**Hand-over note: joint servo for a robot-kit maker**

The customer builds classroom robot arms and walking legs by bolting joints in chains. A link held on one side twists under load, so they want a dual-shaft digital servo, supported on both sides and supplied with its two U brackets. Volume is 30,000 a year.

**What it must do**
- Peak torque 2.45 N·m (25 kg·cm) for about a second, and 0.82 N·m steadily, on 8.4 V.
- Carry 3 kg at the moving bracket's mounting face.
- 1000°/s without load on 8.4 V. Legs reverse at every step.
- Turn 135° to either side of neutral.
- Know its angle at switch-on, without moving.
- Survive a rare 3.82 N·m forced through the joint, as when a robot falls.

**What it must fit**
- With brackets at neutral and without the lead: at most 72 mm long, 65 mm along the axis and 22 mm thick. Mass at most 110 g.
- Links bolt to both brackets with four M2.5 screws on a 10 mm square round a 6 mm hole. The moving bracket also needs the customer's outer row: four more holes, 30 mm apart along the axis and 10 mm across it.
- The output must take the customer's spare horns: standard 25-tooth servo spline, 5.9 mm, with an M3 centre screw.
- 300 mm three-wire lead with a 2.54 mm servo plug, supply in the middle. Supply is 5 to 8.4 V, and the customer's header allows 4 A.
- Position command by pulses of 500 to 2500 µs.

**Where it works**
- Indoors, 0 to 40 °C, dry, with some dust.

**Price**
- Works cost of €12 or less, complete with brackets.

The designer's answer:

**1. What the joint has to carry**

- 3 kg at a mounting face 28 mm from the axis is 3 × 9.81 × 0.028 = 0.824 N·m, so I rate the joint at 0.83 N·m steady.
- The fall sizes the gears and bearings: 3.82 N·m on an output wheel of 8.25 mm pitch radius is 463 N at the teeth.
- Speed and peak torque size the motor and ratio.

**2. A motor and ratio that meet both speed and torque**

The motor is a bought coreless one, 17 mm across and 20 mm long: 1.95 mN·m/A, 0.56 Ω, 41,000 rpm on 8.4 V, 2.4 A continuous. An iron-cored rotor is heavier, and the output feels rotor inertia multiplied by the ratio squared, about 58,000. That loses in a leg that reverses at every step.

- The board limits the winding to 7 A, or 13.7 mN·m. At an assumed 80% gear efficiency, 2.45 N·m needs at least 225:1.
- 1000°/s is 167 rpm, which allows at most 246:1.
- I choose 241:1. It gives 7 × 1.95 × 241 × 0.8 = 2.63 N·m and 41,000/241 = 170 rpm, or 1020°/s.
- 0.83 N·m takes 2.2 A, under the continuous 2.4 A.
- At stall the winding takes 7² × 0.56 = 27 W, or 3.3 A from 8.4 V. The board holds the plug to 3.5 A. At 85 °C the winding has 0.69 Ω, and the 6.5 A for 2.45 N·m then needs all of that.

**3. Standing the motor under the gears**

The motor stands parallel to the output, beside the angle sensor, with the gears above both. Laid across the case, its 20 mm length would not fit between 1.2 mm walls even at the 22 mm limit. Laid lengthwise, it would need a right-angle mesh. The body comes to 40 × 20 × 40.5 mm.

**4. Four meshes in a 20 mm case**

Three meshes lose. With 3.3:1 at the output, the other two need about 8.5:1 each. That is 77 teeth on a 9-tooth pinion, or 23 mm at module 0.3.

| Mesh | Teeth | Module | Face, mm |
|---|---|---|---|
| 1 | 9:47 | 0.3 | 1.2 |
| 2 | 12:48 | 0.3 | 1.3 |
| 3 | 10:35 | 0.4 | 2.3 |
| 4 | 10:33 | 0.5 | 5 |

- The first and third gears share a 2 mm centre pin.
- The second gear's pin lies only 0.6 mm from the motor's axis. It stands in a turret over the motor pinion, and the gear is belled to cover the turret.
- Profile shift thickens the small pinions. The first keeps 0.57 mm of steel between tooth root and bore.

**5. Holding the output shaft**

Two flanged 6 × 12 × 4 mm ball bearings sit 15.7 mm apart, with the output wheel near the middle. At 3.82 N·m the tooth load is 463/cos 20° = 493 N, so the upper bearing takes 493 × 8.2/15.7 = 257 N and the lower 235 N. Each is rated at 295 N static.

The far arm turns on a 5 mm boss of the bottom cover, through an acetal bush with 0.1 mm of play a side. It carries side load but no torque, so a ball bearing there would not earn its price.

**6. Sensing the angle at the joint**

A 330° potentiometer under the output shaft reads the joint directly, so gear play does not hide from it and the angle is known at switch-on. A magnetic encoder would not wear, but it needs a magnet and a chip. The €12 aim decides for the potentiometer.

**7. A case that cools the motor**

The middle case is extruded 6063 aluminium with a 17.1 mm cradle bored round the motor. An all-nylon case would be cheaper but would keep the heat in. I estimate the winding at 55 K above the room at steady torque, to be tested. At 40 °C that is 95 °C, and the bare aluminium would reach about 80 °C: 3.2 W from 6,500 mm² at 12 W/m²K is some 40 K. By a thermistor at the cradle, the controller holds it to about 55 °C for children's hands, which leaves 0.82 × √(15/40) = 0.50 N·m at 40 °C, and the full 0.82 N·m only up to 55 − 40 = 15 °C. To hold that at 40 °C, the case must shed heat 40/15 = 2.7 times as well, so it needs a metal path into the fixed bracket, which touches only the nylon covers. The path's shape has to be worked out, and whether it is enough is to be tested. Only the middle 17 mm is metal; both covers and the gear deck are moulded PA6-GF30, which forms bosses, ribs and bearing seats without machining.

**8. Brackets that clear the case at 135°**

Both are 5052 aluminium, 20 mm wide: the fixed bracket is 2 mm thick, and the moving one 3 mm, with 3 mm bends and 6 mm disc screws. All the torque enters the moving bracket through one arm and twists its web, of which 14.6 mm is left across the outer holes. A 2 mm web would take 3 × 3820/(14.6 × 2²) = 196 MPa in shear at 3.82 N·m, and 126 MPa at 2.45 N·m, but the sheet yields at about 110 MPa. At 3 mm it takes 3 × 3820/(14.6 × 3²) = 87 MPa, or 87/(1 − 0.63 × 3/14.6) = 100 MPa for so thick a strip, and 100 × 2.45/3.82 = 64 MPa at peak torque. The fixed web is twisted from both cheeks. If they share evenly, each half takes 3 × 1910/(14.6 × 2²) = 98 MPa at 3.82 N·m, or 98/(1 − 0.63 × 2/14.6) = 107 MPa as a thick strip, and 107 × 2.45/3.82 = 69 MPa at peak torque. But 110 MPa is typical: the sheet is guaranteed only 0.577 × 160 = 92 MPa, so both webs miss 3.82 N·m on the weakest sheet. At 3.5 and 2.5 mm they would take about 75 and 70 MPa, for some 6 g more. Steel of the same thickness would add about 50 g and break the mass limit. The moving web's inner face is 25 mm from the axis. At 135° its edge stands (25 − 10) × sin 45° = 10.6 mm from the case's middle plane, and the case's side is at 10 mm.

**9. Processes at 30,000 a year**

- **Second, third and output gears:** metal injection moulded in 16MnCr5 and case-hardened. The second gear's pinion runs into its bell and the third's into its wheel, which leaves a hob no run-out; the output gear would take much cutting from bar. Moulding also avoids a pressed joint between two hard pieces, and it serves the price.
- **First pinion:** turned, hobbed through and hardened. Its brass wheel is blanked, hobbed and pressed on.
- **Motor pinion:** brass, turned and hobbed, pressed on a flatted shaft.
- **Brackets:** stamped and bent. The fixed bracket's square cheek has holes 1.15 mm from its edges, and the moving bracket's thicker arms have holes 1.65 mm from theirs. Both are too close to punch, so they are drilled after bending.
- **Discs:** turned 6061 aluminium; the drive disc is broached for the spline.
- **Covers and deck:** moulds that open straight, with 0.5° of draft on most walls.
- **Bought:** motor, potentiometer, ball bearings, hardened pins, screws, and the lead with its plug.

**10. Wires and board**

One 1 mm board lies beside the motor, clamped between the middle case and the bottom cover. Three lead wires, two motor wires and three sensor wires are soldered to it. The inner wires have slack, so soldering is done with the board outside the case. A rubber grommet grips the lead at the seam.

**Putting it together**

1. Press the first wheel on its pinion, the motor pinion on the motor, and the coupling into the output gear.
2. Press a bush, the turret's pin and the lower bearing into the deck. Slide the first gear in sideways and drop the centre pin through it.
3. Screw the motor and potentiometer to the deck, and lower it into the middle case.
4. Add the second gear, output gear and third gear. Grease them, then fit the top cover with its bushes and bearing.
5. Thread the lead through the grommet, solder, lay in the board and close the bottom cover. Drive four 2 × 32 mm screws from the top.
6. Fit the idler disc, then the drive disc with its dot in line with the shaft's notch, then the brackets.
7. Teach neutral and both ends on a gauge.

For service, the brackets and drive disc come off before the case screws. A new lead must be soldered.

**Check against the brief**

| Target | Verdict |
|---|---|
| 2.45 N·m peak | 2.63 worked out cold, but under 2.45 with the winding above 85 °C, unless plug and board are raised toward 4 A; moving web at 64 and fixed web at 69 of 92 MPa, with fatigue at their holes to be worked out; efficiency to be tested |
| 0.82 N·m steady | 2.2 A of 2.4 A, but not met above 15 °C with a case cool enough to touch: about 0.50 at 40 °C; temperature to be tested |
| 3 kg at the face | 0.82 N·m with the load's centre at the face, but not met steadily above about 15 °C, and only 0.83 kg at 100 mm; temperature to be tested |
| 1000°/s | 1020 worked out without gear drag, and 0.3 A of drag at the motor would use up the margin; to be tested, and the ratio lowered if it falls short |
| ±135° | Met by the rigid parts, 0.6 mm clear; the lead's path to be tested |
| Angle at switch-on | Met: the 330° sensor on the output shaft covers the 270° of travel |
| 3.82 N·m overload | Not met on the weakest sheet: moving web worked out at 100 and fixed web at 107 of 92 MPa, so both need thicker sheet; they and the rest to be tested |
| 72 × 65 × 22 mm | Met: 65.3 × 61 × 20 over screw heads |
| 110 g | Estimated at 96 to 102 g, or up to 108 with thicker brackets; to be weighed |
| Bracket holes, spline, lead, plug | Sizes met: 2.7 mm holes on 10 mm squares round 6 mm, outer row 30 × 10 mm, 25 teeth at 5.9 mm, M3, 300 mm, 2.54 mm; a spare horn whose hub face is wider than 7.8 mm needs a shim on the bearing's inner ring, which the model lacks, so the customer must be asked for the hub size |
| 5 to 8.4 V, 4 A | Board holds 3.5 A; to be tested |
| Pulse command | Provided for; controller program to be tested |
| Indoors, 0 to 40 °C, dust | To be tested; seams have no gasket |
| 30,000 a year | Processes chosen for it |
| €12 | Not costed; moulded gears, potentiometer and plain idler serve it, but all pieces must be priced before release |

**Trade-offs I accept, and what must change**

- The overload leaves little margin. The upper bearing is at 257 of 295 N before any side load from the link, and I estimate the flanks of the last two meshes at just under 2400 MPa. It can only be a rare event, and the bearing's load with the link's share added has to be worked out; above 295 N it must be a larger bearing.
- At 3.82 N·m the moving web's 100 MPa is under a tenth below typical yield, and the fixed web's 107 MPa is nearer still if one cheek takes more than half. Both exceed the guaranteed 92 MPa, so the sheet must be thicker, and then tested for a set.
- There is no inner stop. The web meets the case about 1.4° past full travel, so the controller stops at the ends taught on the gauge. With a 10 mm finger caught between them, the web's edge bears √(25² + 10² − 20²) = 18 mm from the axis, and the finger would take 2630/18 = 146 N. The controller must also back away when blocked, as letting go would leave the arm's load on the finger; at what force has to be worked out for a child, and whether a leg keeps its peak torque there.
- There is no brake; without power only friction holds the joint. An arm could drop on a child, so the board must short the motor's wires when the supply goes, by a switch that closes without power. Its room on the board has to be worked out, and how fast the arm then sinks is to be tested.
- The loose lead lies in the moving web's path. The user must lead it back along the fixed bracket. Pinched, it could short, so the fixed bracket needs clips that hold it out of the web's sweep. Beside the case the web leaves only 0.6 mm for a 1.4 mm wire, so they belong on the outside of the lower cheek, where the moving arm leaves 25.8 − 22.25 = 3.55 mm, or 3.05 mm once the cheek is 2.5 mm thick; their exact place has to be worked out.

Six needs are still missed: thicker bracket sheet, a plug and board for nearly 4 A, the metal path for the case's heat, backing away from a finger, the short across the motor and the lead's clips. The model that follows has none of the six, and all of them hold up its release.

design.py (build123d, millimetres) builds the pieces and their assembly, and ends with product, the parts list, where each made piece names the folder of its shop programs. Its other words: bodies: what moves as one, the first standing still; joins: how the copies of a body hold; joints: a tree, each at 0 in the pose drawn; couples: gears, screws, belts and cables; cables: drawn only; order: each copy with the way it comes from, and how far; show: about six seconds of the product at work; stands: false if it is held, hung or bolted down; mounted: what a wall, door or bench holds; part_of: the larger machine; yearly: how many are made in a year; spec: the ratings, loads, sizes and flows of such a product; drives: what moves each axis; tools: tool points with their payload. Part 1 of 2:

FILE: design.py
"""Dual-shaft coreless robot servo, 25 kg cm, with its two U brackets."""

import math
from collections import namedtuple

from build123d import *


# The pieces are drawn in the servo's own frame: z runs along the output axis toward the spline, from the
# middle of the case; x runs along the case toward the lead. SERVO lays that frame on its side.

# ---- Case
CASE_L, CASE_W, CASE_H, CASE_R = 40, 20, 40.5, 1.5
CASE_X = -10  # the middle of the case, from the output axis
MIDDLE_H, SEAM_EDGE = 17, 0.2  # its broken edges show as a line at each seam
BEVEL_W, BEVEL_H = 1.2, 1.6  # along the covers' long edges
NOTCH_R, NOTCH_DEEP = 2.1, 2  # the top cover's corners, where the case screws' heads lie
SCREW_SPAN_X, SCREW_SPAN_Y = 36, 15.5
WALL, FLOOR, DRAFT = 1.2, 0.8, 0.5
POST_R, BIG_POST_R, ROOM_R = 2.2, 3.1, 1.3  # corner posts, and the room's corners beside them
BOSS_R, CLEAR_D, PILOT_D = 1.9, 2.2, 1.65  # for 2 mm tapping screws
RIB, LIP, SLIP, LEAD_IN = 1, 1, 0.05, 0.3
CRADLE_SLOT_W, CASE_RIB_Y = 8, 3.6
COVER_RIB_X, LEDGE_X = 4.5, (-9.5, 3)
POCKET_D = 8.2
POCKET_DEEP, POCKET_R = 3, 2  # its dished floor
SEAM, FACE = MIDDLE_H / 2, CASE_H / 2
CEILING = FACE - WALL
END_X = CASE_X + CASE_L / 2
ROOM_Y = CASE_W / 2 - WALL
CORNERS = [(CASE_X + i * SCREW_SPAN_X / 2, j * SCREW_SPAN_Y / 2) for i in (-1, 1) for j in (-1, 1)]

# ---- Brackets and discs
SHEET, STRAP_W = 2, 20
BEND_R = 2
MOVING_SHEET, MOVING_BEND_R = 3, 3  # thicker, as all the torque twists the moving web
OVERALL_W = 57.6
FIXED_WEB, MOVING_WEB = 37.3, 28  # outer faces, from the axis
CHEEK_R = 2.5  # the square cheek's corners
EYE_D, WEB_EYE_D, HOLE_D = 8, 6, 2.7
SCREW_CIRCLE, WEB_PITCH, SPARE_ANGLE = 14, 10, 45
TOP_CHEEK_SPAN, CHEEK_HOLE_DEEP = (5, 13), 4.6  # blind, so that no chip reaches the gears
DISC_D, DISC_T, DISC_THREAD, DISC_EDGE = 19.5, 2.5, 2.5, 0.2
HUB_D, NOSE_D, CENTRE_THREAD, CENTRE_THREAD_L, CENTRE_WASHER_D = 9, 7.6, 3, 7, 7.5
INDEX_D, INDEX_DEEP, SHAFT_INDEX_X, DISC_INDEX_X = 0.8, 0.3, 2.05, 4.2  # a notch in the shaft's end and a dot on the disc: in line, the web is at the sensor's middle
IDLER_FLANGE_D, IDLER_SLEEVE_L = 14.5, 1.2
IDLER_SHOULDER_D, IDLER_SHOULDER_H = 11, 0.9  # room for the tips of the disc's screws
IDLER_BOSS_D, IDLER_BOSS_H, IDLER_PLAY, IDLER_PILOT_D, IDLER_RECESS_D = 5, 2.65, 0.2, 1.9, 6.3
CHEEK_X = CORNERS[0][0] + SCREW_SPAN_Y / 2
BOTTOM_CHEEK_SCREWS = [(CHEEK_X + i * SCREW_SPAN_Y / 2, j * SCREW_SPAN_Y / 2) for i in (-1, 1) for j in (-1, 1)]
TOP_CHEEK_SCREWS = [(CHEEK_X + i * TOP_CHEEK_SPAN[0] / 2, j * TOP_CHEEK_SPAN[1] / 2) for i in (-1, 1) for j in (-1, 1)]
polar = lambda r, degrees: (r * math.cos(math.radians(degrees)), r * math.sin(math.radians(degrees)))
DISC_SCREWS = [polar(SCREW_CIRCLE / 2, a) for a in range(0, 360, 90)]
SPARE_HOLES = [polar(SCREW_CIRCLE / 2, a) for a in (SPARE_ANGLE, -SPARE_ANGLE)]
FIXED_WEB_HOLES = [(j * WEB_PITCH / 2, k * WEB_PITCH / 2) for j in (-1, 1) for k in (-1, 1)]
MOVING_WEB_HOLES = [(j * WEB_PITCH / 2, k * WEB_PITCH / 2) for j in (-1, 1) for k in (-3, -1, 1, 3)]
ARM_Z = OVERALL_W / 2 - MOVING_SHEET  # the arms' inner faces
POSE = 19
TRAVEL = 270

# ---- Gear train, 241 : 1
Gear = namedtuple("Gear", "module teeth shift pressure backlash addendum dedendum fillet", defaults=(20, 0.02, 1, 1.25, 0))
SHIFT, RIM_SHIFT, SHORT = 0.4, 0.5, 0.9  # the larger shift thickens the small pinions' rims; short teeth keep their land, and clear the shaft and the cover
ROOT_FILLET = 0.38  # in modules, on the moulded teeth; the hob rounds the others' roots
MOTOR_PINION, WHEEL_1 = Gear(0.3, 9, RIM_SHIFT, addendum=SHORT), Gear(0.3, 47, -RIM_SHIFT)
PINION_1, WHEEL_2 = Gear(0.3, 12, RIM_SHIFT, addendum=SHORT), Gear(0.3, 48, -RIM_SHIFT, fillet=ROOT_FILLET)
PINION_2, WHEEL_3 = Gear(0.4, 10, SHIFT, fillet=ROOT_FILLET), Gear(0.4, 35, -SHIFT, addendum=SHORT, fillet=ROOT_FILLET)
PINION_3, OUTPUT_WHEEL = Gear(0.5, 10, SHIFT, fillet=ROOT_FILLET), Gear(0.5, 33, -SHIFT, addendum=SHORT, fillet=ROOT_FILLET)
SPLINE = Gear(0.225, 25, 0, 37.5, 0.01, 0.6, 0.65)  # the standard 25T servo spline, 5.9 across
tip_r = lambda g: g.module * (g.teeth / 2 + g.addendum + g.shift)
root_r = lambda g: g.module * (g.teeth / 2 - g.dedendum + g.shift)
fillet_r = lambda g: root_r(g) + g.module / 4  # where the root's fillets end
centres = lambda a, b: a.module * (a.teeth + b.teeth) / 2
CENTRE_X = -centres(PINION_3, OUTPUT_WHEEL)
END_PIN_X = CENTRE_X - centres(PINION_2, WHEEL_3)
MOTOR_X = CENTRE_X - centres(MOTOR_PINION, WHEEL_1)
PIN_D, CENTRE_PIN_L, END_PIN_L = 2, 14.5, 10
BUSH_BORE = 2.01
GEAR_BORE = 2.02  # too small to grind, so it is reamed before hardening, which moves it by microns
BUSH_D, BUSH_L, END_BUSH_D, END_BUSH_L = 6, 2, 5, 1.5
PRESS, BUSH_PRESS, PINION_PRESS, SPLINE_PRESS = 0.02, 0.04, 0.015, 0.01  # interferences: in general, in a moulding, on the motor's shaft, on the spline
STUB_D = 3.8  # the first pinion's teeth are turned down to this: below as a spline for its wheel, above to clear the output wheel
FACE_1, FACE_2, FACE_3, FACE_4 = 1.2, 1.3, 2.3, 5
MOTOR_PINION_L = 2
BELL_D, BELL_BORE, BELL_TOP = 10.8, 9, 1.5
RECESS_D, RECESS_DEEP = 9, 0.3
CORE_D, CORE_DEEP, SHAFT_CORE_D = 12, 2.5, 2.5  # the output gear is cored to even walls
END_PLAY, GAP = 0.1, 0.3
THRUST_PLAY, GEAR_GAP = 0.05, 0.4  # under each gear, and between gears that overlap: each pin's gears have 0.2 of end play, and meet a thrust face first
OUTPUT_FLOAT = 0.15  # above the lower bearing, so that the mouldings can't clamp the pair

# ---- Deck, bearings, motor, sensor and board
DECK_Z, DECK_T, RIM_H, RIM_GAP_X = 3.8, 2.5, 3.3, (-19, -2.5)
TURRET_D, TURRET_H, TURRET_ROOM_D, TURRET_ROOM_H, END_PIN_DEEP, THRUST_D = 8.4, 5.3, 4.3, 2.1, 2.3, 4.4
GATE_PAD_D, GATE_PAD_X = 1.6, -7.8  # under the deck, where the gate's vestige stands free
BEARING_BORE, BEARING_D, BEARING_W, FLANGE_D, FLANGE_T = 6, 12, 4, 13.6, 0.8
JOURNAL_D, SHOULDER_D, RELIEF = BEARING_BORE - 0.01, 6.7, 0.2
SEAT_D, SEAT_WALL = BEARING_D - BUSH_PRESS, 1.5
MOTOR_D, MOTOR_L, MOTOR_EDGE, MOTOR_SHAFT_D, MOTOR_BOSS_D, MOTOR_BOSS_H = 17, 20, 0.5, 1.5, 6, 1
CRADLE_D = MOTOR_D + END_PLAY  # the deck locates the motor, and the cradle cools it
MOTOR_FLAT, MOTOR_SCREW_Y, MOTOR_THREAD, MOTOR_TAG = 0.15, 6, 1.6, (4.8, 4, 1.6)
SUPPLY_VOLTS, MOTOR_AMPS, SUPPLY_AMPS = 8.4, 7, 3.5  # the board's limits: in the winding, and through the plug
POT_D, POT_H, POT_FLANGE, POT_EAR_D, POT_PILOT_D = 10, 4.2, 1, 3.6, 1.3
POT_NECK_D, POT_NECK_H, POT_SHAFT_D, POT_FLAT, POT_TAG = 12.2, 0.5, 2, 0.5, (-2.5, 1.8, 1)
POT_SCREWS = [(-5.5, j * 6.5) for j in (-1, 1)]
COUPLING_D, COUPLING_FLAT, COUPLING_L = 4, 0.5, 3
COUPLING_PLAY, COUPLING_GRIP = 0.1, 0.02  # a side, as moulded: its bore round the sensor's shaft, and its ribs into it; pressing it in closes both by BUSH_PRESS
CRUSH_R, CRUSH_L, CRUSH_Y, CRUSH_ANGLE = 0.2, 1.4, 0.55, 135  # its crush ribs: two on the flat, two on the round
BOARD_T, BOARD_GAP = 1, 0.2
LEAD_PADS = [(-7.7, y) for y in (-2.3, 0, 2.3)]  # ground, supply, signal
MOTOR_PADS = [(-7.7, y) for y in (-5.4, 5.4)]
POT_PADS = [(6.6, y) for y in (-1.8, 0, 1.8)]
POT_LOOP_R, MOTOR_LOOP_R = 6.6, 5.4  # the inner wires' slack

# ---- Lead
WIRE_D, LEAD_Z = 1.4, -10.3
GROMMET_W, GROMMET_T, GROMMET_L, GROMMET_R, GROMMET_GROOVE = 7.4, 4, 4.7, 0.8, 0.5
GROMMET_SQUEEZE, LEAD_GRIP = 0.4, 0.25  # of the neck in its notch, and of the lead in the neck
PLUG_L, PLUG_W, PLUG_T, PLUG_PITCH = 14, 7.9, 2.6, 2.54  # JR servo plug
COIL_AT, COIL_R, COIL_PITCH, COIL_STEPS = (73, -18), 17, 2.2, 20  # the lead's spare length, in eighths of a turn

# ---- Heights of the stack
DECK_TOP = DECK_Z + DECK_T
BUSH_Z = DECK_Z + FLOOR
GEAR_1_Z = BUSH_Z + BUSH_L + THRUST_PLAY
MOTOR_PINION_Z = GEAR_1_Z + FACE_1 + RELIEF - MOTOR_PINION_L
GEAR_2_Z = GEAR_1_Z + FACE_1 + GEAR_GAP
GEAR_3_Z = GEAR_2_Z + FACE_2 + GEAR_GAP
OUTPUT_Z = GEAR_3_Z + THRUST_PLAY
WHEEL_3_Z = OUTPUT_Z + FACE_4 + GAP + THRUST_PLAY
BEARING_Z = WHEEL_3_Z + FACE_3 + GAP + THRUST_PLAY
TURRET_TOP = DECK_TOP + TURRET_H
TOP_BUSH_Z, END_BUSH_Z = FACE - FLOOR - BUSH_L, FACE - FLOOR - END_BUSH_L
PINION_1_L = GEAR_3_Z - THRUST_PLAY - GEAR_1_Z
BELL_DEEP = TURRET_TOP + THRUST_PLAY - GEAR_2_Z
GEAR_2_L = END_BUSH_Z - END_PLAY - THRUST_PLAY - GEAR_2_Z
GEAR_3_L = WHEEL_3_Z + FACE_3 - GEAR_3_Z
CROWN_Z = BEARING_Z + BEARING_W
SHAFT_END = ARM_Z - RELIEF  # short of the disc's face, so that the centre screw clamps disc and inner ring to the shoulder
SHOULDER_Z = DECK_TOP + OUTPUT_FLOAT
COUPLING_Z = DECK_TOP - BEARING_W + RELIEF  # the shaft's lower end
POT_Z = DECK_TOP - BEARING_W - FLOOR
MOTOR_REAR = DECK_Z - MOTOR_L
SERVO = Location((0, 0, CASE_W / 2), (-90, 0, 0))
ON_FLOOR = (Align.CENTER, Align.CENTER, Align.MIN)


def level(z):
    return Plane.XY.offset(z)


def disc(z, d, *spots):
    """Circles at height z: on the axis, or at the spots."""
    with BuildSketch(level(z)) as s:
        with Locations(*(spots or [(0, 0)])):
            Circle(d / 2)
    return s.sketch


def pad(z, length, width, *spots):
    """Rectangles at height z."""
    with BuildSketch(level(z)) as s:
        with Locations(*spots):
            Rectangle(length, width)
    return s.sketch


def section(*points):
    """A half section of (radius, z) points, to be revolved."""
    with BuildSketch(Plane.XZ) as s:
        with BuildLine():
            Polyline(*points, close=True)
        make_face()
    return s.sketch


def lead_in(z, d, way=1, size=LEAD_IN, x=0):
    """The cone that chamfers the mouth of a bore at x, which runs from z upward (way 1) or downward (-1)."""
    with BuildPart(mode=Mode.PRIVATE) as p:
        revolve(section((0, z), (d / 2 + size, z), (d / 2, z + way * size), (0, z + way * size)))
    return p.part.moved(Pos(x, 0))


def end_chamfer(z, d, way=1, size=LEAD_IN):
    """The ring that chamfers the end of a shaft, which runs from z upward (way 1) or downward (-1)."""
    with BuildPart(mode=Mode.PRIVATE) as p:
        revolve(section((d / 2 - size, z), (d / 2 + size, z), (d / 2 + size, z + 2 * way * size)))
    return p.part


def flatted(z, d, flat):
    """A round with one flat, toward +x."""
    with BuildSketch(level(z)) as s:
        Circle(d / 2)
        with Locations((d / 2 - flat, 0)):
            Rectangle(d, d, align=(Align.MIN, Align.CENTER), mode=Mode.SUBTRACT)
    return s.sketch


def teeth(g, z=0, tip=None, root=None):
    """The outline of involute teeth at height z, with a tooth on +x."""
    pressure = math.radians(g.pressure)
    pitch_r = g.module * g.teeth / 2
    base, tip, root = pitch_r * math.cos(pressure), tip or tip_r(g), root or root_r(g)
    thickness = g.module * (math.pi / 2 + 2 * g.shift * math.tan(pressure)) - g.backlash
    involute = lambda a: math.tan(a) - a
    half = lambda r: math.degrees(thickness / 2 / pitch_r + involute(pressure) - involute(math.acos(min(base / r, 1))))
    rho = g.fillet * g.module
    toe = math.sqrt((root + rho) ** 2 - rho**2)  # where the fillet meets the flank
    foot = max(base, toe)
    heel = half(foot) + math.degrees(math.asin(rho / (root + rho)))  # and where it meets the root circle
    flank, step = (foot, (foot + tip) / 2, tip), 360 / g.teeth
    edges = []
    for a in (k * step for k in range(g.teeth)):
        for side in (-1, 1):
            edges.append(Edge.make_three_point_arc(*(polar(r, a + side * half(r)) for r in flank)))
            if foot > toe:
                edges.append(Edge.make_line(*(polar(r, a + side * half(foot)) for r in (toe, foot))))
            if rho:
                edges.append(Edge.make_tangent_arc(polar(toe, a + side * half(foot)), polar(-1, a + side * half(foot)), polar(root, a + side * heel)))
        edges.append(Edge.make_three_point_arc(*(polar(tip, a + k * half(tip)) for k in (-1, 0, 1))))
        edges.append(Edge.make_three_point_arc(*(polar(root, a + t) for t in (heel, step / 2, step - heel))))
    outline = Face(Wire(edges))
    return (outline if outline.normal_at().Z > 0 else -outline).moved(Pos(0, 0, z))


def socket(g, d, z=0, tight=PRESS):
    """The broached hole for teeth which end at the diameter d. It grips their tips and flanks."""
    return teeth(g._replace(backlash=g.backlash + tight / 2), z, (d - tight) / 2, fillet_r(g))


def outline(z):
    """The case's outside."""
    with BuildSketch(level(z)) as s:
        with Locations((CASE_X, 0)):
            RectangleRounded(CASE_L, CASE_W, CASE_R)
    return s.sketch


def room(z, inset=0, post_r=POST_R, corner_r=ROOM_R):
    """The case's inside, between its four corner posts."""
    with BuildSketch(level(z)) as s:
        with Locations((CASE_X, 0)):
            Rectangle(CASE_L - 2 * (WALL + inset), CASE_W - 2 * (WALL + inset))
        with Locations(*CORNERS):
            Circle(post_r + inset, mode=Mode.SUBTRACT)
        fillet(s.vertices(), corner_r - inset)
    return s.sketch


def notches(z, r):
    """Four corners, each rounded about its case screw."""
    with BuildSketch(level(z)) as s:
        with Locations(*[(x + math.copysign(r, x), y + math.copysign(r, y)) for x, y in CORNERS]):
            RectangleRounded(4 * r, 4 * r, r)
    return s.sketch


def cover_skin(way):
    """The solid outside of a cover: way is 1 for the top, -1 for the bottom."""
    with BuildPart() as p:
        extrude(outline(way * SEAM), way * (FACE - SEAM), taper=DRAFT)
        with BuildSketch(Plane.YZ.offset(CASE_X)):
            for y in (-CASE_W / 2, CASE_W / 2):
                corners = [(y, way * (FACE - BEVEL_H)), (y, way * FACE), (y - math.copysign(BEVEL_W, y), way * FACE)]
                Polygon(*corners[:: int(math.copysign(1, y * way))], align=None)
        extrude(amount=CASE_L, both=True, mode=Mode.SUBTRACT)
    return p.part


def middle_profile(z, bore=CRADLE_D):
    """The extruded section: a cradle round the motor, and a room for the sensor and the board."""
    with BuildSketch(level(z)) as hollow:
        add(room(0))
        with Locations((MOTOR_X, 0)):
            Circle(MOTOR_D / 2 + WALL, mode=Mode.SUBTRACT)
            Rectangle(CASE_L, CASE_W, align=(Align.MAX, Align.CENTER), mode=Mode.SUBTRACT)
        fillet(hollow.vertices().group_by(Axis.X)[0], FLOOR)
        with Locations(*[(END_X - WALL, j * CASE_RIB_Y) for j in (-1, 1)]):
            SlotOverall(2 * RIB, WALL, mode=Mode.SUBTRACT)
        with Locations((MOTOR_X, 0)):
            Circle(bore / 2)
        with Locations((END_X - CASE_L + WALL, 0)):
            RectangleRounded(CRADLE_SLOT_W, CRADLE_SLOT_W, ROOM_R, align=(Align.MIN, Align.CENTER))
    with BuildSketch(level(z)) as s:
        add(outline(0))
        add(hollow.sketch_local, mode=Mode.SUBTRACT)
    return s.sketch


def make_middle_case():
    with BuildPart() as p:
        extrude(middle_profile(-SEAM), MIDDLE_H)
        extrude(room(DECK_Z), SEAM - DECK_Z, mode=Mode.SUBTRACT)  # seat of the deck
        extrude(room(-SEAM), BOARD_T, mode=Mode.SUBTRACT)  # seat of the board and the bottom cover's lips
        ends = [p.faces().sort_by(Axis.Z)[k] for k in (0, -1)]
        chamfer([edge for end in ends for edge in end.inner_wires()[0].edges()], LEAD_IN)
        chamfer([edge for k in (0, -1) for edge in p.faces().sort_by(Axis.Z)[k].outer_wire().edges()], SEAM_EDGE)
        add(lead_in(DECK_Z, CRADLE_D, -1, RELIEF, MOTOR_X), mode=Mode.SUBTRACT)
        extrude(disc(-SEAM, CLEAR_D, *CORNERS), MIDDLE_H, mode=Mode.SUBTRACT)
    return p.part


def make_top_cover():
    boss_z, notch_z, flange_z = FACE - CHEEK_HOLE_DEEP - FLOOR, FACE - NOTCH_DEEP, BEARING_Z + FLANGE_T
    with BuildPart() as hollow:
        extrude(room(SEAM), CEILING - SEAM)
        draft(hollow.faces().sort_by(Axis.Z)[1:-1], level(SEAM), DRAFT)
        extrude(notches(notch_z - RIB, NOTCH_R + RIB), FACE - notch_z, mode=Mode.SUBTRACT)
        extrude(disc(flange_z, BEARING_D + 2 * SEAT_WALL), WALL, mode=Mode.SUBTRACT)
        extrude(disc(TOP_BUSH_Z + RELIEF, BUSH_D + 2 * WALL, (CENTRE_X, 0)), BUSH_L, mode=Mode.SUBTRACT)
        extrude(disc(END_BUSH_Z + END_PLAY, END_BUSH_D + 2 * WALL, (END_PIN_X, 0)), BUSH_L, mode=Mode.SUBTRACT)
        extrude(pad(END_BUSH_Z + END_PLAY, CASE_L / 2, RIB, (CASE_X - CASE_L / 4, 0)), BUSH_L, mode=Mode.SUBTRACT)  # spine
        extrude(disc(boss_z, 2 * BOSS_R, *TOP_CHEEK_SCREWS), FACE - boss_z, taper=-DRAFT, mode=Mode.SUBTRACT)
        extrude(pad(boss_z, RIB, 2 * RIB, *[(x, math.copysign(ROOM_Y, y)) for x, y in TOP_CHEEK_SCREWS[2:]]), FACE - boss_z, taper=-DRAFT, mode=Mode.SUBTRACT)
        ribs = [(x, j * ROOM_Y) for x in (TOP_CHEEK_SCREWS[0][0], COVER_RIB_X) for j in (-1, 1)]  # they hold the deck down
        extrude(pad(DECK_TOP + RIM_H, RIB, 2 * FLOOR, *ribs), FACE - SEAM, taper=-DRAFT, mode=Mode.SUBTRACT)
    with BuildPart() as p:
        add(cover_skin(1))
        extrude(disc(FACE, BEARING_D + 2 * SEAT_WALL), CROWN_Z - FACE, taper=10)
        extrude(notches(notch_z, NOTCH_R), NOTCH_DEEP, mode=Mode.SUBTRACT)
        add(hollow.part, mode=Mode.SUBTRACT)
        extrude(disc(TOP_BUSH_Z, FLANGE_D + RELIEF), flange_z - TOP_BUSH_Z, mode=Mode.SUBTRACT)
        extrude(disc(BEARING_Z, SEAT_D), BEARING_W, mode=Mode.SUBTRACT)
        add(lead_in(flange_z, SEAT_D), mode=Mode.SUBTRACT)
        extrude(disc(TOP_BUSH_Z, BUSH_D, (CENTRE_X, 0)), BUSH_L, mode=Mode.SUBTRACT)
        extrude(disc(END_BUSH_Z, END_BUSH_D, (END_PIN_X, 0)), END_BUSH_L, mode=Mode.SUBTRACT)
        extrude(disc(SEAM, CLEAR_D + RELIEF, *CORNERS), FACE - SEAM, taper=1.2 * DRAFT, mode=Mode.SUBTRACT)
        extrude(disc(FACE, PILOT_D, *TOP_CHEEK_SCREWS), -CHEEK_HOLE_DEEP, mode=Mode.SUBTRACT)
    return p.part


def grommet_notch():
    """It is shallower than the grommet's neck, and narrows toward its floor."""
    with BuildPart() as p:
        extrude(pad(-SEAM, 4 * WALL, GROMMET_W - 2 * GROMMET_GROOVE, (END_X, 0)), GROMMET_GROOVE + GROMMET_SQUEEZE - GROMMET_T, taper=3)
    return p.part


def pocket(side=0, floor=0):
    """The dished pocket behind the cheek's eye, grown by the walls given."""
    with BuildPart(mode=Mode.PRIVATE) as p:
        extrude(disc(-FACE, POCKET_D + 2 * side, (CHEEK_X, 0)), POCKET_DEEP + floor, taper=2)
        fillet(p.edges().group_by(Axis.Z)[-1], POCKET_R + floor / 2)
    return p.part


def make_bottom_cover():
    boss_h = POCKET_DEEP + FLOOR  # the bosses stop short of the motor
    with BuildPart() as hollow:
        extrude(room(-SEAM, post_r=BIG_POST_R, corner_r=FLOOR), SEAM - CEILING, taper=DRAFT)
        add(pocket(WALL, FLOOR), mode=Mode.SUBTRACT)
        extrude(disc(-FACE, 2 * BOSS_R + RELIEF, *BOTTOM_CHEEK_SCREWS[2:]), boss_h, taper=DRAFT, mode=Mode.SUBTRACT)
        extrude(disc(-FACE, IDLER_BOSS_D), boss_h, taper=DRAFT, mode=Mode.SUBTRACT)
        ledges = [(x, j * ROOM_Y) for x in LEDGE_X for j in (-1, 1)]  # the board lies on them
        extrude(pad(-SEAM, RIB, 2 * FLOOR, *ledges), SEAM - FACE, taper=-DRAFT, mode=Mode.SUBTRACT)
    with BuildPart() as lips:
        extrude(room(-SEAM, SLIP), LIP - END_PLAY)
        extrude(disc(-SEAM, 2 * BIG_POST_R, *CORNERS), LIP, mode=Mode.INTERSECT)
    with BuildPart() as p:
        add(cover_skin(-1))
        add(hollow.part, mode=Mode.SUBTRACT)
        add(lips.part)
        extrude(disc(-FACE, IDLER_BOSS_D), -IDLER_BOSS_H)
        chamfer(p.edges().group_by(Axis.Z)[0], LEAD_IN)
        extrude(disc(-FACE - IDLER_BOSS_H, IDLER_PILOT_D), IDLER_BOSS_H + boss_h - FLOOR, mode=Mode.SUBTRACT)
        add(pocket(), mode=Mode.SUBTRACT)
        extrude(disc(-FACE, PILOT_D, *CORNERS), FACE - SEAM, mode=Mode.SUBTRACT)
        extrude(disc(-FACE, PILOT_D, *BOTTOM_CHEEK_SCREWS[2:]), boss_h, mode=Mode.SUBTRACT)
        add(grommet_notch(), mode=Mode.SUBTRACT)
    return p.part


def wheel_way(z, gap):
    """The room that the first wheel sweeps as it slides in from the side."""
    with BuildSketch(level(z)) as s:
        with Locations((CENTRE_X, -CASE_W / 2)):
            SlotCenterToCenter(CASE_W, 2 * (tip_r(WHEEL_1) + gap), rotation=90)
    return s.sketch


def deck_window(z):
    """The way through the deck and into the turret, for the motor's pinion and the rim of the first wheel."""
    with BuildSketch(level(z)) as s:
        add(wheel_way(0, GAP))
        with Locations((END_PIN_X, 0)):
            Circle(TURRET_D / 2 + GAP, mode=Mode.INTERSECT)
        with Locations((MOTOR_X, 0)):
            Circle(TURRET_ROOM_D / 2)
    return s.sketch


def make_gear_deck():
    motor_screws = [(MOTOR_X, j * MOTOR_SCREW_Y) for j in (-1, 1)]
    with BuildPart() as rim:
        extrude(room(DECK_TOP, SLIP), RIM_H)
        draft(rim.faces().sort_by(Axis.Z)[1:-1], level(DECK_TOP), DRAFT)
        chamfer(rim.edges().group_by(Axis.Z)[-1], LEAD_IN)
        extrude(room(DECK_TOP, SLIP + RIB), RIM_H, taper=-DRAFT, mode=Mode.SUBTRACT)
        gap = pad(DECK_TOP, RIM_GAP_X[1] - RIM_GAP_X[0], CASE_W, (sum(RIM_GAP_X) / 2, 0))  # the first gear slides in here
        extrude(gap, RIM_H, taper=-DRAFT, mode=Mode.SUBTRACT)
    with BuildPart() as p:
        extrude(room(DECK_Z, SLIP), DECK_T)
        chamfer(p.edges().group_by(Axis.Z)[0], LEAD_IN)
        add(rim.part)
        extrude(disc(POT_Z, BEARING_D + 2 * SEAT_WALL), DECK_Z - POT_Z)  # the lower bearing's seat, and under it the sensor's
        extrude(disc(POT_Z, POT_EAR_D, *POT_SCREWS), DECK_Z - POT_Z)
        extrude(disc(POT_Z, GATE_PAD_D, (GATE_PAD_X, 0)), DECK_Z - POT_Z)
        extrude(disc(DECK_TOP, TURRET_D, (END_PIN_X, 0)), TURRET_H - GAP, taper=DRAFT)
        extrude(disc(TURRET_TOP, THRUST_D, (END_PIN_X, 0)), -GAP)
        extrude(deck_window(DECK_Z), DECK_T + TURRET_ROOM_H, taper=DRAFT, mode=Mode.SUBTRACT)
        extrude(disc(DECK_Z, MOTOR_BOSS_D + SLIP, (MOTOR_X, 0)), MOTOR_BOSS_H + RELIEF, mode=Mode.SUBTRACT)
        add(lead_in(DECK_Z, MOTOR_BOSS_D + SLIP, x=MOTOR_X), mode=Mode.SUBTRACT)
        extrude(disc(TURRET_TOP, PIN_D - PRESS, (END_PIN_X, 0)), -END_PIN_DEEP, mode=Mode.SUBTRACT)
        add(lead_in(TURRET_TOP, PIN_D - PRESS, -1, x=END_PIN_X), mode=Mode.SUBTRACT)
        extrude(disc(BUSH_Z, BUSH_D, (CENTRE_X, 0)), BUSH_L, mode=Mode.SUBTRACT)
        extrude(disc(DECK_TOP, FLANGE_D + RELIEF), -FLANGE_T, mode=Mode.SUBTRACT)
        extrude(disc(DECK_TOP, SEAT_D), -BEARING_W, mode=Mode.SUBTRACT)
        add(lead_in(DECK_TOP - FLANGE_T, SEAT_D, -1), mode=Mode.SUBTRACT)
        extrude(disc(POT_Z, POT_NECK_D + SLIP), FLOOR, mode=Mode.SUBTRACT)
        extrude(disc(DECK_Z, MOTOR_THREAD + RELIEF, *motor_screws), DECK_T, mode=Mode.SUBTRACT)
        extrude(disc(POT_Z, POT_PILOT_D, *POT_SCREWS), DECK_TOP - POT_Z, mode=Mode.SUBTRACT)
    return p.part


def motor_shaft_end(z, tight=0):
    return flatted(z, MOTOR_SHAFT_D - tight, MOTOR_FLAT - tight / 2)


def make_motor_pinion():
    with BuildPart() as p:
        extrude(teeth(MOTOR_PINION), MOTOR_PINION_L)
        extrude(motor_shaft_end(0, PINION_PRESS), MOTOR_PINION_L, mode=Mode.SUBTRACT)
        add(lead_in(0, MOTOR_SHAFT_D - 2 * MOTOR_FLAT), mode=Mode.SUBTRACT)
    return p.part


def make_first_pinion():
    """Its teeth are turned down where the soft brass wheel is pressed on, and where the output wheel's tips pass. The pin enters from above."""
    with BuildPart() as p:
        extrude(teeth(PINION_1), PINION_1_L)
        revolve(section((STUB_D / 2 - RELIEF, 0), (STUB_D, 0), (STUB_D, FACE_1), (STUB_D / 2, FACE_1), (STUB_D / 2, RELIEF)), mode=Mode.SUBTRACT)
        revolve(section((STUB_D / 2, PINION_1_L), (STUB_D / 2, PINION_1_L - GEAR_GAP), (STUB_D, PINION_1_L - GEAR_GAP), (STUB_D, PINION_1_L)), mode=Mode.SUBTRACT)
        extrude(disc(0, GEAR_BORE), PINION_1_L, mode=Mode.SUBTRACT)
        add(lead_in(PINION_1_L, GEAR_BORE, -1), mode=Mode.SUBTRACT)
    return p.part


def make_first_wheel():
    with BuildPart() as p:
        extrude(teeth(WHEEL_1), FACE_1)
        extrude(socket(PINION_1, STUB_D), FACE_1, mode=Mode.SUBTRACT)
    return p.part


def make_second_gear():
    """Wheel, bell and pinion in one piece; the bell covers the deck's turret."""
    with BuildPart() as p:
        extrude(teeth(WHEEL_2), FACE_2)
        extrude(disc(FACE_2, BELL_D), BELL_DEEP + BELL_TOP - FACE_2, taper=DRAFT)
        fillet(p.edges().group_by(Axis.Z)[-1], FLOOR)
        extrude(teeth(PINION_2, BELL_DEEP + BELL_TOP), GEAR_2_L - BELL_DEEP - BELL_TOP)
        extrude(disc(0, BELL_BORE), BELL_DEEP, taper=DRAFT, mode=Mode.SUBTRACT)
        extrude(disc(0, GEAR_BORE), GEAR_2_L, mode=Mode.SUBTRACT)
        add(lead_in(BELL_DEEP, GEAR_BORE), mode=Mode.SUBTRACT)
    return p.part


def make_third_gear():
    """Pinion and wheel in one piece; the recess takes the cover's bush."""
    with BuildPart() as p:
        extrude(teeth(PINION_3), GEAR_3_L - FACE_3)
        extrude(teeth(WHEEL_3, GEAR_3_L - FACE_3), FACE_3)
        extrude(disc(GEAR_3_L, RECESS_D), -RECESS_DEEP, mode=Mode.SUBTRACT)
        extrude(disc(0, GEAR_BORE), GEAR_3_L, mode=Mode.SUBTRACT)
        add(lead_in(0, GEAR_BORE), mode=Mode.SUBTRACT)
    return p.part


def make_output_gear():
    """z = 0 is the wheel's underside. The wheel lies midway between its two journals."""
    foot, shoulder, seat, spline, end = (z - OUTPUT_Z for z in (COUPLING_Z, SHOULDER_Z, BEARING_Z, CROWN_Z, SHAFT_END))
    with BuildPart() as p:
        extrude(teeth(OUTPUT_WHEEL), FACE_4)
        extrude(disc(0, CORE_D), CORE_DEEP, taper=2, mode=Mode.SUBTRACT)
        extrude(disc(shoulder, SHOULDER_D), seat - shoulder)
        extrude(disc(foot, JOURNAL_D), spline - foot)
        extrude(teeth(SPLINE, spline), end - spline)
        add(end_chamfer(foot, JOURNAL_D), mode=Mode.SUBTRACT)
        add(end_chamfer(spline, JOURNAL_D, -1, JOURNAL_D / 2 - tip_r(SPLINE) - PRESS), mode=Mode.SUBTRACT)
        add(end_chamfer(end, 2 * tip_r(SPLINE), -1, LEAD_IN + SLIP), mode=Mode.SUBTRACT)
        extrude(flatted(foot, COUPLING_D, COUPLING_FLAT), COUPLING_L, mode=Mode.SUBTRACT)
        extrude(disc(foot, SHAFT_CORE_D), end - foot, mode=Mode.SUBTRACT)
        extrude(disc(end, CENTRE_THREAD), -CENTRE_THREAD_L, mode=Mode.SUBTRACT)
        extrude(pad(end, 2 * INDEX_D, INDEX_D, (SHAFT_INDEX_X + INDEX_D / 2, 0)), -INDEX_DEEP, mode=Mode.SUBTRACT)
    return p.part


def bush(d, length):
    """z = 0 goes first into the moulding, where its knurled outside holds; the pin enters the other end."""
    with BuildPart() as p:
        Cylinder((d + BUSH_PRESS) / 2, length, align=ON_FLOOR)
        chamfer(p.edges().group_by(Axis.Z)[0], LEAD_IN)
        extrude(disc(0, BUSH_BORE), length, mode=Mode.SUBTRACT)
        add(lead_in(length, BUSH_BORE, -1), mode=Mode.SUBTRACT)
    return p.part


def make_pin_bush():
    return bush(BUSH_D, BUSH_L)


def make_end_bush():
    return bush(END_BUSH_D, END_BUSH_L)


def make_sensor_coupling():
    """Single flats key it, without play and one way only, to the output gear and to the sensor's shaft, which only four short crush ribs grip."""
    reach = POT_SHAFT_D / 2 - COUPLING_GRIP + CRUSH_R
    ribs = [spot for j in (-1, 1) for spot in ((reach - POT_FLAT, j * CRUSH_Y), polar(reach, j * CRUSH_ANGLE))]
    with BuildPart() as p:
        extrude(flatted(0, COUPLING_D + 2 * BUSH_PRESS, COUPLING_FLAT), COUPLING_L)
        chamfer(p.edges().group_by(Axis.Z)[-1], LEAD_IN)
        extrude(flatted(0, POT_SHAFT_D + 2 * COUPLING_PLAY, POT_FLAT), COUPLING_L, mode=Mode.SUBTRACT)
        chamfer(p.faces().sort_by(Axis.Z)[0].inner_wires()[0].edges(), RELIEF)
        extrude(disc(COUPLING_L, 2 * CRUSH_R, *ribs), -CRUSH_L)
    return p.part


def strap(web, half, end, sheet=SHEET, bend=BEND_R):
    """A U of sheet: its web's outer face at x = web, its legs' outer faces at z = -half and half, reaching x = end."""
    with BuildPart() as p:
        with BuildSketch(Plane.XZ):
            with Locations((web + math.copysign(CASE_L, end - web), 0)):
                RectangleRounded(2 * CASE_L, 2 * half, bend + sheet)
                RectangleRounded(2 * (CASE_L - sheet), 2 * (half - sheet), bend, mode=Mode.SUBTRACT)
            with Locations(((web + end) / 2, 0)):
                Rectangle(abs(end - web), 2 * half, mode=Mode.INTERSECT)
        extrude(amount=STRAP_W / 2, both=True)
    return p.part


def web_holes(x, spots):
    with BuildSketch(Plane.YZ.offset(x)) as s:
        Circle(WEB_EYE_D / 2)
        with Locations(*spots):
            Circle(HOLE_D / 2)
    return s.sketch


def round_end(z, centre, way):
    """What is cut from a leg to leave a half round about x = centre, on the side way."""
    with BuildSketch(level(z)) as s:
        with Locations((centre + way * STRAP_W / 2, 0)):
            Rectangle(STRAP_W, 2 * STRAP_W)
        with Locations((centre, 0)):
            Circle(STRAP_W / 2, mode=Mode.SUBTRACT)
    return s.sketch


def make_fixed_bracket():
    with BuildPart() as p:
        add(strap(-FIXED_WEB, FACE + SHEET, CHEEK_X + STRAP_W / 2))
        fillet(p.edges().filter_by(Axis.Z).group_by(Axis.X)[-1].group_by(Axis.Z)[0], CHEEK_R)
        extrude(round_end(FACE, CHEEK_X, 1), SHEET, mode=Mode.SUBTRACT)  # the top cheek clears the drive disc's hub
        extrude(disc(0, EYE_D, (CHEEK_X, 0)), OVERALL_W, both=True, mode=Mode.SUBTRACT)
        extrude(disc(FACE, CLEAR_D, *TOP_CHEEK_SCREWS), SHEET, mode=Mode.SUBTRACT)
        extrude(disc(-FACE, CLEAR_D, *BOTTOM_CHEEK_SCREWS), -SHEET, mode=Mode.SUBTRACT)
        extrude(web_holes(-FIXED_WEB, FIXED_WEB_HOLES), SHEET, mode=Mode.SUBTRACT)
    return p.part


def make_moving_bracket():
    with BuildPart() as p:
        add(strap(MOVING_WEB, OVERALL_W / 2, -STRAP_W / 2, MOVING_SHEET, MOVING_BEND_R))
        extrude(round_end(0, 0, -1), OVERALL_W, both=True, mode=Mode.SUBTRACT)
        extrude(disc(0, EYE_D), OVERALL_W, both=True, mode=Mode.SUBTRACT)
        extrude(disc(0, HOLE_D, *DISC_SCREWS, *SPARE_HOLES), OVERALL_W, both=True, mode=Mode.SUBTRACT)
        extrude(web_holes(MOVING_WEB, MOVING_WEB_HOLES), -MOVING_SHEET, mode=Mode.SUBTRACT)
    return p.part


def make_drive_disc():
    """Its outer face is z = 0, and its hub points up. The spline runs through, and the hub's nose bears on the bearing's inner ring."""
    length = ARM_Z - CROWN_Z
    with BuildPart() as p:
        Cylinder(DISC_D / 2, DISC_T, align=ON_FLOOR)
        chamfer(p.edges().filter_by(GeomType.CIRCLE), DISC_EDGE)
        Cylinder(HUB_D / 2, length, align=ON_FLOOR)
        chamfer(p.edges().group_by(Axis.Z)[-1], (HUB_D - NOSE_D) / 2)
        extrude(socket(SPLINE, 2 * tip_r(SPLINE), 0, SPLINE_PRESS), length, mode=Mode.SUBTRACT)
        add(lead_in(length, 2 * root_r(SPLINE), -1, LEAD_IN + END_PLAY), mode=Mode.SUBTRACT)
        extrude(disc(0, DISC_THREAD, *DISC_SCREWS), DISC_T, mode=Mode.SUBTRACT)
        extrude(disc(0, INDEX_D, (DISC_INDEX_X, 0)), INDEX_DEEP, mode=Mode.SUBTRACT)
    return p.part


def make_idler_disc():
    with BuildPart() as p:
        Cylinder(DISC_D / 2, DISC_T, align=ON_FLOOR)
        extrude(disc(0, EYE_D), DISC_T, mode=Mode.SUBTRACT)
        chamfer(p.edges().filter_by(GeomType.CIRCLE), DISC_EDGE)
        extrude(disc(0, DISC_THREAD, *DISC_SCREWS), DISC_T, mode=Mode.SUBTRACT)
    return p.part


def make_idler_bush():
    """z = 0 is the shoulder on which the idler disc lies."""
    flange = ARM_Z - DISC_T - FACE - END_PLAY
    with BuildPart() as p:
        extrude(disc(IDLER_SHOULDER_H, IDLER_FLANGE_D), flange - IDLER_SHOULDER_H)
        extrude(disc(0, IDLER_SHOULDER_D), IDLER_SHOULDER_H)
        extrude(disc(0, EYE_D + 2 * BUSH_PRESS), -IDLER_SLEEVE_L)
        chamfer(p.edges().group_by(Axis.Z)[0], DISC_EDGE)
        extrude(disc(flange, IDLER_BOSS_D + IDLER_PLAY), -flange, mode=Mode.SUBTRACT)
        add(lead_in(flange, IDLER_BOSS_D + IDLER_PLAY, -1), mode=Mode.SUBTRACT)
        extrude(disc(flange - IDLER_BOSS_H + 2 * END_PLAY, IDLER_RECESS_D), -flange, mode=Mode.SUBTRACT)
    return p.part


def make_grommet():
    """Along x, from the case's end face; z = 0 is the seam."""
    wall_in = -WALL - SLIP
    with BuildPart() as p:
        for x, length in ((0, GROMMET_L), (wall_in, -RIB)):
            with BuildSketch(Plane.YZ.offset(x)):
                RectangleRounded(GROMMET_W, GROMMET_T, GROMMET_R, align=(Align.CENTER, Align.MAX))
            extrude(amount=length)
        chamfer(p.edges().group_by(Axis.X)[-1], GROMMET_GROOVE)
        with BuildSketch(Plane.YZ):
            RectangleRounded(GROMMET_W - 2 * GROMMET_GROOVE, GROMMET_T - GROMMET_GROOVE, GAP, align=(Align.CENTER, Align.MAX))
        extrude(amount=wall_in)
        with BuildSketch(Plane.YZ):
            with Locations((0, LEAD_Z + SEAM)):
                SlotOverall(3 * WIRE_D, WIRE_D - LEAD_GRIP)
        extrude(amount=GROMMET_L, both=True, mode=Mode.SUBTRACT)
    return p.part


def board_outline():
    with BuildSketch() as s:
        with Locations((END_X - WALL - BOARD_GAP, 0)):
            Rectangle(END_X - WALL - BOARD_GAP - BOTTOM_CHEEK_SCREWS[2][0], 2 * (ROOM_Y - BOARD_GAP), align=(Align.MAX, Align.CENTER))
        with Locations((MOTOR_X, 0)):
            Circle(MOTOR_D / 2 + GAP, mode=Mode.SUBTRACT)
        with Locations(*CORNERS):
            Circle(BIG_POST_R + BOARD_GAP, mode=Mode.SUBTRACT)
    return s.sketch


def make_board():
    with BuildPart() as p:
        extrude(board_outline(), BOARD_T)
    return p.part


# ---- Bought pieces

def make_motor():
    """Can, inner magnet and solder tags; its front face is z = 0."""
    r, shaft = MOTOR_D / 2, MOTOR_SHAFT_D / 2 + PRESS
    with BuildPart() as p:
        revolve(section((shaft, MOTOR_BOSS_H), (MOTOR_BOSS_D / 2, MOTOR_BOSS_H), (MOTOR_BOSS_D / 2, 0), (r - GAP, 0), (r, -GAP), (r, MOTOR_EDGE - MOTOR_L),
                        (r - MOTOR_EDGE, -MOTOR_L), (0, -MOTOR_L), (0, -18.5), (7.6, -18.5), (7.6, -3.2), (6.2, -3.2), (6.2, -15), (shaft, -15)))
        extrude(disc(0, MOTOR_THREAD, *[(0, j * MOTOR_SCREW_Y) for j in (-1, 1)]), -3, mode=Mode.SUBTRACT)
        extrude(pad(-MOTOR_L, 0.4, 1.6, *[(MOTOR_TAG[0], j * MOTOR_TAG[1]) for j in (-1, 1)]), -MOTOR_TAG[2])
    return p.part


def make_motor_rotor():
    """Shaft, commutator and cup winding."""
    shaft, end = MOTOR_SHAFT_D / 2, MOTOR_PINION_Z - DECK_Z
    with BuildPart() as p:
        revolve(section((0, end), (shaft, end), (shaft, -15.1), (2, -15.1), (2, -15.5), (6.5, -15.5), (6.5, -3.6), (7.3, -3.6), (7.3, -16.5), (1.5, -16.5), (1.5, -18.4), (0, -18.4)))
        extrude(motor_shaft_end(end), MOTOR_PINION_L)
    return p.part


def make_potentiometer():
    """Its mounting face is z = 0; its neck centres it under the bearing."""
    with BuildPart() as p:
        extrude(disc(0, POT_NECK_D), POT_NECK_H)
        chamfer(p.edges().group_by(Axis.Z)[-1], RELIEF)
        extrude(disc(0, POT_D), -POT_H)
        extrude(disc(0, FLANGE_D), -POT_FLANGE)
        with BuildSketch():
            for x, y in POT_SCREWS:
                SlotCenterPoint((0.75 * x, 0.75 * y), (x, y), POT_EAR_D)
        extrude(amount=-POT_FLANGE)
        extrude(disc(0, MOTOR_THREAD + RELIEF, *POT_SCREWS), -POT_FLANGE, mode=Mode.SUBTRACT)
        extrude(disc(POT_NECK_H, POT_SHAFT_D + SLIP), -POT_H, mode=Mode.SUBTRACT)
        extrude(pad(-POT_H, 0.3, 1, *[(POT_TAG[0], j * POT_TAG[1]) for j in (-1, 0, 1)]), -POT_TAG[2])
    return p.part


def make_potentiometer_shaft():
    flat_z = COUPLING_Z - POT_Z - RELIEF
    with BuildPart() as p:
        extrude(disc(flat_z, POT_SHAFT_D), POT_NECK_H - POT_H - flat_z + SLIP)
        extrude(flatted(flat_z, POT_SHAFT_D, POT_FLAT), COUPLING_L)
        chamfer(p.edges().group_by(Axis.Z)[-1], RELIEF)
    return p.part


def bearing_ring(inner_d, outer_d, flange_d=0):
    with BuildPart() as p:
        Cylinder(outer_d / 2, BEARING_W, align=ON_FLOOR)
        extrude(disc(0, inner_d), BEARING_W, mode=Mode.SUBTRACT)
        chamfer(p.edges().filter_by(GeomType.CIRCLE), END_PLAY)
        if flange_d:
            revolve(section((outer_d / 2 - GAP, 0), (flange_d / 2, 0), (flange_d / 2, FLANGE_T), (outer_d / 2 - GAP, FLANGE_T)))
    return p.part


def make_bearing_inner():
    return bearing_ring(BEARING_BORE, 7.8)


def make_bearing_outer():
    return bearing_ring(7.84, BEARING_D, FLANGE_D)


def make_pin(length):
    with BuildPart() as p:
        Cylinder(PIN_D / 2, length, align=ON_FLOOR)
        chamfer(p.edges().filter_by(GeomType.CIRCLE), END_PLAY)
    return p.part


def make_screw(d, length, head_d, head_h, point=0.12, washer_d=0, cupped=False):
    """A cross-recessed pan head; point is the length of its tip, in diameters. Thread rolling leaves a machine screw's end cupped."""
    r, tip = head_d / 2, (0.1 if point > 0.5 else 0.38) * d
    with BuildPart() as p:
        with BuildSketch(Plane.XZ):
            with BuildLine():
                Polyline((0.3 * head_d, head_h), (0, head_h), (0, cupped * 0.15 * d - length), (0.75 * tip, -length), (tip, -length), (d / 2, point * d - length), (d / 2, 0), (r, 0), (r, 0.45 * head_h))
                TangentArc((r, 0.45 * head_h), (0.3 * head_d, head_h), tangent=(0, 1))
            make_face()
        revolve()
        if washer_d:
            Cylinder(washer_d / 2, 0.3 * head_h, align=ON_FLOOR)
        with BuildPart(mode=Mode.SUBTRACT):
            with BuildSketch(level(head_h)):
                Rectangle(head_d, 0.17 * head_d)
                Rectangle(0.17 * head_d, head_d)
            extrude(amount=-0.7 * head_h)
            extrude(disc(head_h, 0.66 * head_d), -0.7 * head_h, taper=35, mode=Mode.INTERSECT)
    return p.part


def make_plug():
    """The wires enter at x = 0."""
    ways = [(0, k * PLUG_PITCH) for k in (-1, 0, 1)]
    with BuildPart() as p:
        Box(PLUG_L, PLUG_T, PLUG_W, align=(Align.MIN, Align.CENTER, Align.CENTER))
        chamfer(p.edges().filter_by(Axis.X).group_by(Axis.Y)[0], 0.5)  # the key
        for x, size, deep in ((0, 1.7, 3), (PLUG_L, 0.9, -6)):
            with BuildSketch(Plane.YZ.offset(x)):
                with Locations(*ways):
                    Rectangle(size, size)
            extrude(amount=deep, mode=Mode.SUBTRACT)
    return p.part


# ---- Places

def at(x=0, y=0, z=0, turn=0, flip=False):
    return SERVO * Location((x, y, z), (0, 0, turn)) * Rot(180 * flip, 0, 0)


def meshed(turn, driver, follower, toward):
    """The angle of a follower that lies in the direction toward from its driver."""
    return toward + 180 + 180 / follower.teeth - (turn - toward) * driver.teeth / follower.teeth

TURN_4 = -POSE
TURN_3 = meshed(TURN_4, OUTPUT_WHEEL, PINION_3, 180)
TURN_2 = meshed(TURN_3, WHEEL_3, PINION_2, 180)
TURN_1 = meshed(TURN_2, WHEEL_2, PINION_1, 0)
TURN_0 = meshed(TURN_1, WHEEL_1, MOTOR_PINION, 180)
LINK = at(turn=TURN_4)
BEARING_SEATS = [at(z=DECK_TOP, flip=True), at(z=BEARING_Z)]  # the flanges face each other
PLUG_AT = (COIL_AT[0] - 4, COIL_AT[1] - 2, PLUG_W / 2)

if __name__ == "__main__":
    pin_bush, inner, outer = make_pin_bush(), make_bearing_inner(), make_bearing_outer()
    case_screw, cheek_screw = make_screw(2, 32, 3.8, 1.66, 0.8), make_screw(2, 6, 3.5, 1.3)
    disc_screw, motor_screw = make_screw(DISC_THREAD, 6, 4.5, 1.7, cupped=True), make_screw(MOTOR_THREAD, 5, 3.2, 1.3)
    sensor_screw = make_screw(1.6, 5, 3.04, 1.33, 0.8)
    assembly = Compound(children=[
        at() * make_middle_case(),  # Middle case-1
        at() * make_top_cover(),  # Top cover-1
        at() * make_bottom_cover(),  # Bottom cover-1
        at() * make_gear_deck(),  # Gear deck-1
        at() * make_fixed_bracket(),  # Fixed bracket-1
        at(z=-SEAM) * make_board(),  # Board-1
        at(END_X, 0, -SEAM) * make_grommet(),  # Grommet-1
        Location(PLUG_AT) * make_plug(),  # Plug-1
        at(MOTOR_X, 0, DECK_Z) * make_motor(),  # Motor-1
        at(MOTOR_X, 0, DECK_Z, TURN_0) * make_motor_rotor(),  # Motor rotor-1
        at(z=POT_Z) * make_potentiometer(),  # Potentiometer-1
        at(z=POT_Z, turn=TURN_4) * make_potentiometer_shaft(),  # Potentiometer shaft-1
        at(CENTRE_X, 0, BUSH_Z) * pin_bush,  # Pin bush-1
        at(CENTRE_X, 0, TOP_BUSH_Z + BUSH_L, flip=True) * pin_bush,  # Pin bush-2
        at(END_PIN_X, 0, END_BUSH_Z + END_BUSH_L, flip=True) * make_end_bush(),  # End bush-1
        at(CENTRE_X, 0, BUSH_Z) * make_pin(CENTRE_PIN_L),  # Centre pin-1
        at(END_PIN_X, 0, TURRET_TOP - END_PIN_DEEP) * make_pin(END_PIN_L),  # End pin-1
        at(MOTOR_X, 0, MOTOR_PINION_Z, TURN_0) * make_motor_pinion(),  # Motor pinion-1
        at(CENTRE_X, 0, GEAR_1_Z, TURN_1) * make_first_wheel(),  # First wheel-1
        at(CENTRE_X, 0, GEAR_1_Z, TURN_1) * make_first_pinion(),  # First pinion-1
        at(END_PIN_X, 0, GEAR_2_Z, TURN_2) * make_second_gear(),  # Second gear-1
        at(CENTRE_X, 0, GEAR_3_Z, TURN_3) * make_third_gear(),  # Third gear-1
        at(z=OUTPUT_Z, turn=TURN_4) * make_output_gear(),  # Output gear-1
        at(z=COUPLING_Z, turn=TURN_4) * make_sensor_coupling(),  # Sensor coupling-1
        *[seat * inner for seat in BEARING_SEATS],  # Bearing inner
        *[seat * outer for seat in BEARING_SEATS],  # Bearing outer
        at(z=ARM_Z, turn=TURN_4, flip=True) * make_drive_disc(),  # Drive disc-1
        at(z=-ARM_Z, turn=TURN_4) * make_idler_disc(),  # Idler disc-1
        at(z=DISC_T - ARM_Z) * make_idler_bush(),  # Idler bush-1
        LINK * make_moving_bracket(),  # Moving bracket-1
        *[at(x, y, FACE - NOTCH_DEEP) * case_screw for x, y in CORNERS],  # Case screw
        *[at(x, y, FACE + SHEET) * cheek_screw for x, y in TOP_CHEEK_SCREWS],  # Cheek screw
        *[at(x, y, -FACE - SHEET, 30, True) * cheek_screw for x, y in BOTTOM_CHEEK_SCREWS],  # Cheek screw
        *[LINK * Pos(x, y, OVERALL_W / 2) * disc_screw for x, y in DISC_SCREWS],  # Disc screw
        *[LINK * Location((x, y, -OVERALL_W / 2), (180, 0, 0)) * disc_screw for x, y in DISC_SCREWS],  # Disc screw
        at(z=ARM_Z) * make_screw(CENTRE_THREAD, 6, 5.5, 2.2, washer_d=CENTRE_WASHER_D),  # Centre screw-1
        at(z=-FACE - IDLER_BOSS_H, flip=True) * make_screw(2.3, 5, 4.2, 1.5, washer_d=6),  # Idler screw-1
        *[at(MOTOR_X, j * MOTOR_SCREW_Y, DECK_TOP) * motor_screw for j in (-1, 1)],  # Motor screw
        *[at(x, y, POT_Z - POT_FLANGE, flip=True) * sensor_screw for x, y in POT_SCREWS],  # Sensor screw
    ])


def made(folder, material, finish):
    return {"folder": folder, "material": material, "finish": finish}


def copies(name, first, last):
    return [f"{name}-{k}" for k in range(first, last + 1)]


def place(x, y, z):
    """A point of the servo's frame, in the product's."""
    return [x, z, CASE_W / 2 - y]


def put(*names, way, travel=45):
    return {"put": list(names), "from": way, "travel": travel}


def hinge(name, moves, x):
    return {"name": name, "type": "hinge", "on": "case", "moves": moves, "at": place(x, 0, 0), "axis": DOWN}


def mesh(follows, drive, pinion, wheel, between):
    return {"follows": follows, "drive": drive, "ratio": -wheel.teeth / pinion.teeth, "between": between}


def wire(d, colour, *through):
    return {"d": d, "finish": f"{colour} plastic", "through": [["case", point, way] for point, way in through]}


def lead(k, colour):
    """One wire of the 300 mm flat lead, from its pad, under the moving bracket and round a coil to the plug: k is -1, 0 or 1."""
    y, low = k * WIRE_D, 1.5 * WIRE_D + END_PLAY
    run = [((21.5, -11.5, 8.9), (1, -0.25, -0.35)), ((29, -14.6, 6), (1, -0.5, -0.3)), ((44, -24, 4), (1, -0.6, -0.08))]
    for step in range(COIL_STEPS + 1):
        dx, dy = polar(COIL_R - COIL_PITCH * step / 8, 45 * step - 90)
        run.append(((COIL_AT[0] + dx, COIL_AT[1] + dy, low), (*polar(1, 45 * step), 0)))
    return wire(WIRE_D, colour, (place(*LEAD_PADS[k + 1], -SEAM), DOWN), (place(-2.4, 1.3 * y, -13.5), RIGHT), (place(END_X - 3, y, LEAD_Z), RIGHT),
                (place(END_X + GROMMET_L, y, LEAD_Z), RIGHT), *[([px, py, pz - y], list(way)) for (px, py, pz), way in run],
                ([PLUG_AT[0] - 5.5, PLUG_AT[1] + 5.5, PLUG_AT[2] - 0.8 * k * PLUG_PITCH], [0, -1, 0]), ([*PLUG_AT[:2], PLUG_AT[2] - k * PLUG_PITCH], RIGHT))


def heading(x, y, z):
    """A direction of the servo's frame, in the product's."""
    return [x, z, -y]


def motor_wire(j, colour):
    """40 mm, from a tag along the bottom cover's floor, round the idler's boss and back to the pad on the other side: j is -1 or 1."""
    r, low = MOTOR_LOOP_R, MOTOR_REAR - MOTOR_TAG[2]
    return wire(1.2, colour, (place(MOTOR_X + MOTOR_TAG[0], j * MOTOR_TAG[1], MOTOR_REAR - 1), RIGHT), (place(-1, j * r, low), RIGHT),
                (place(r - 1, 0, low + 1.1 + 0.7 * j), heading(0, -j, 0.2)), (place(-2.5, -j * r, -14.5), heading(-1, 0, 0.3)), (place(*MOTOR_PADS[j < 0], -SEAM), UP))


def sensor_wire(j, colour):
    """25 to 35 mm, from a tag half way round the sensor and down to its pad: j is -1, 0 or 1."""
    r, tag_z, loop_z = POT_LOOP_R, POT_Z - POT_H - 0.6, POT_Z - POT_H / 2 - 1 + 0.8 * j
    return wire(0.7, colour, (place(POT_TAG[0], j * POT_TAG[1], tag_z), heading(-1, 0, 0)), (place(-r - 0.8 * j - 0.6, 0.8 * j - 3, tag_z + 0.2), heading(0.1, -1, 0)),
                (place(0, -r - 0.8 * j - 0.4, tag_z + 0.6), RIGHT), (place(r + 0.3 * j, 0.9 * j - 2.8, loop_z - 0.6), heading(0.2, 1, -0.4)), (place(*POT_PADS[j + 1], BOARD_T - SEAM), DOWN))


UP, DOWN, RIGHT = [0, 1, 0], [0, -1, 0], [1, 0, 0]  # UP points to the spline
NYLON, STEEL = "PA6-GF30", "case-hardening steel 16MnCr5"
MOTOR = "coreless DC motor 1720, 8.4 V, 2.4 A continuous, 41000 rpm, 1.95 mNm/A, 0.56 ohm"
POT = "potentiometer 5k, conductive plastic, 330 degrees, continuous turning"
BEARING = "flanged ball bearing MF126ZZ 6x12x4"

product = {
    "name": "Dual-shaft coreless robot servo, 25 kg cm, with brackets",
    "yearly": 30000,
    "pieces": {
        "Middle case": made("middle_case", "aluminium 6063-T6", "#0096dc anodised aluminium"),
        "Top cover": made("top_cover", NYLON, "black plastic"),
        "Bottom cover": made("bottom_cover", NYLON, "black plastic"),
        "Gear deck": made("gear_deck", NYLON, "black plastic"),
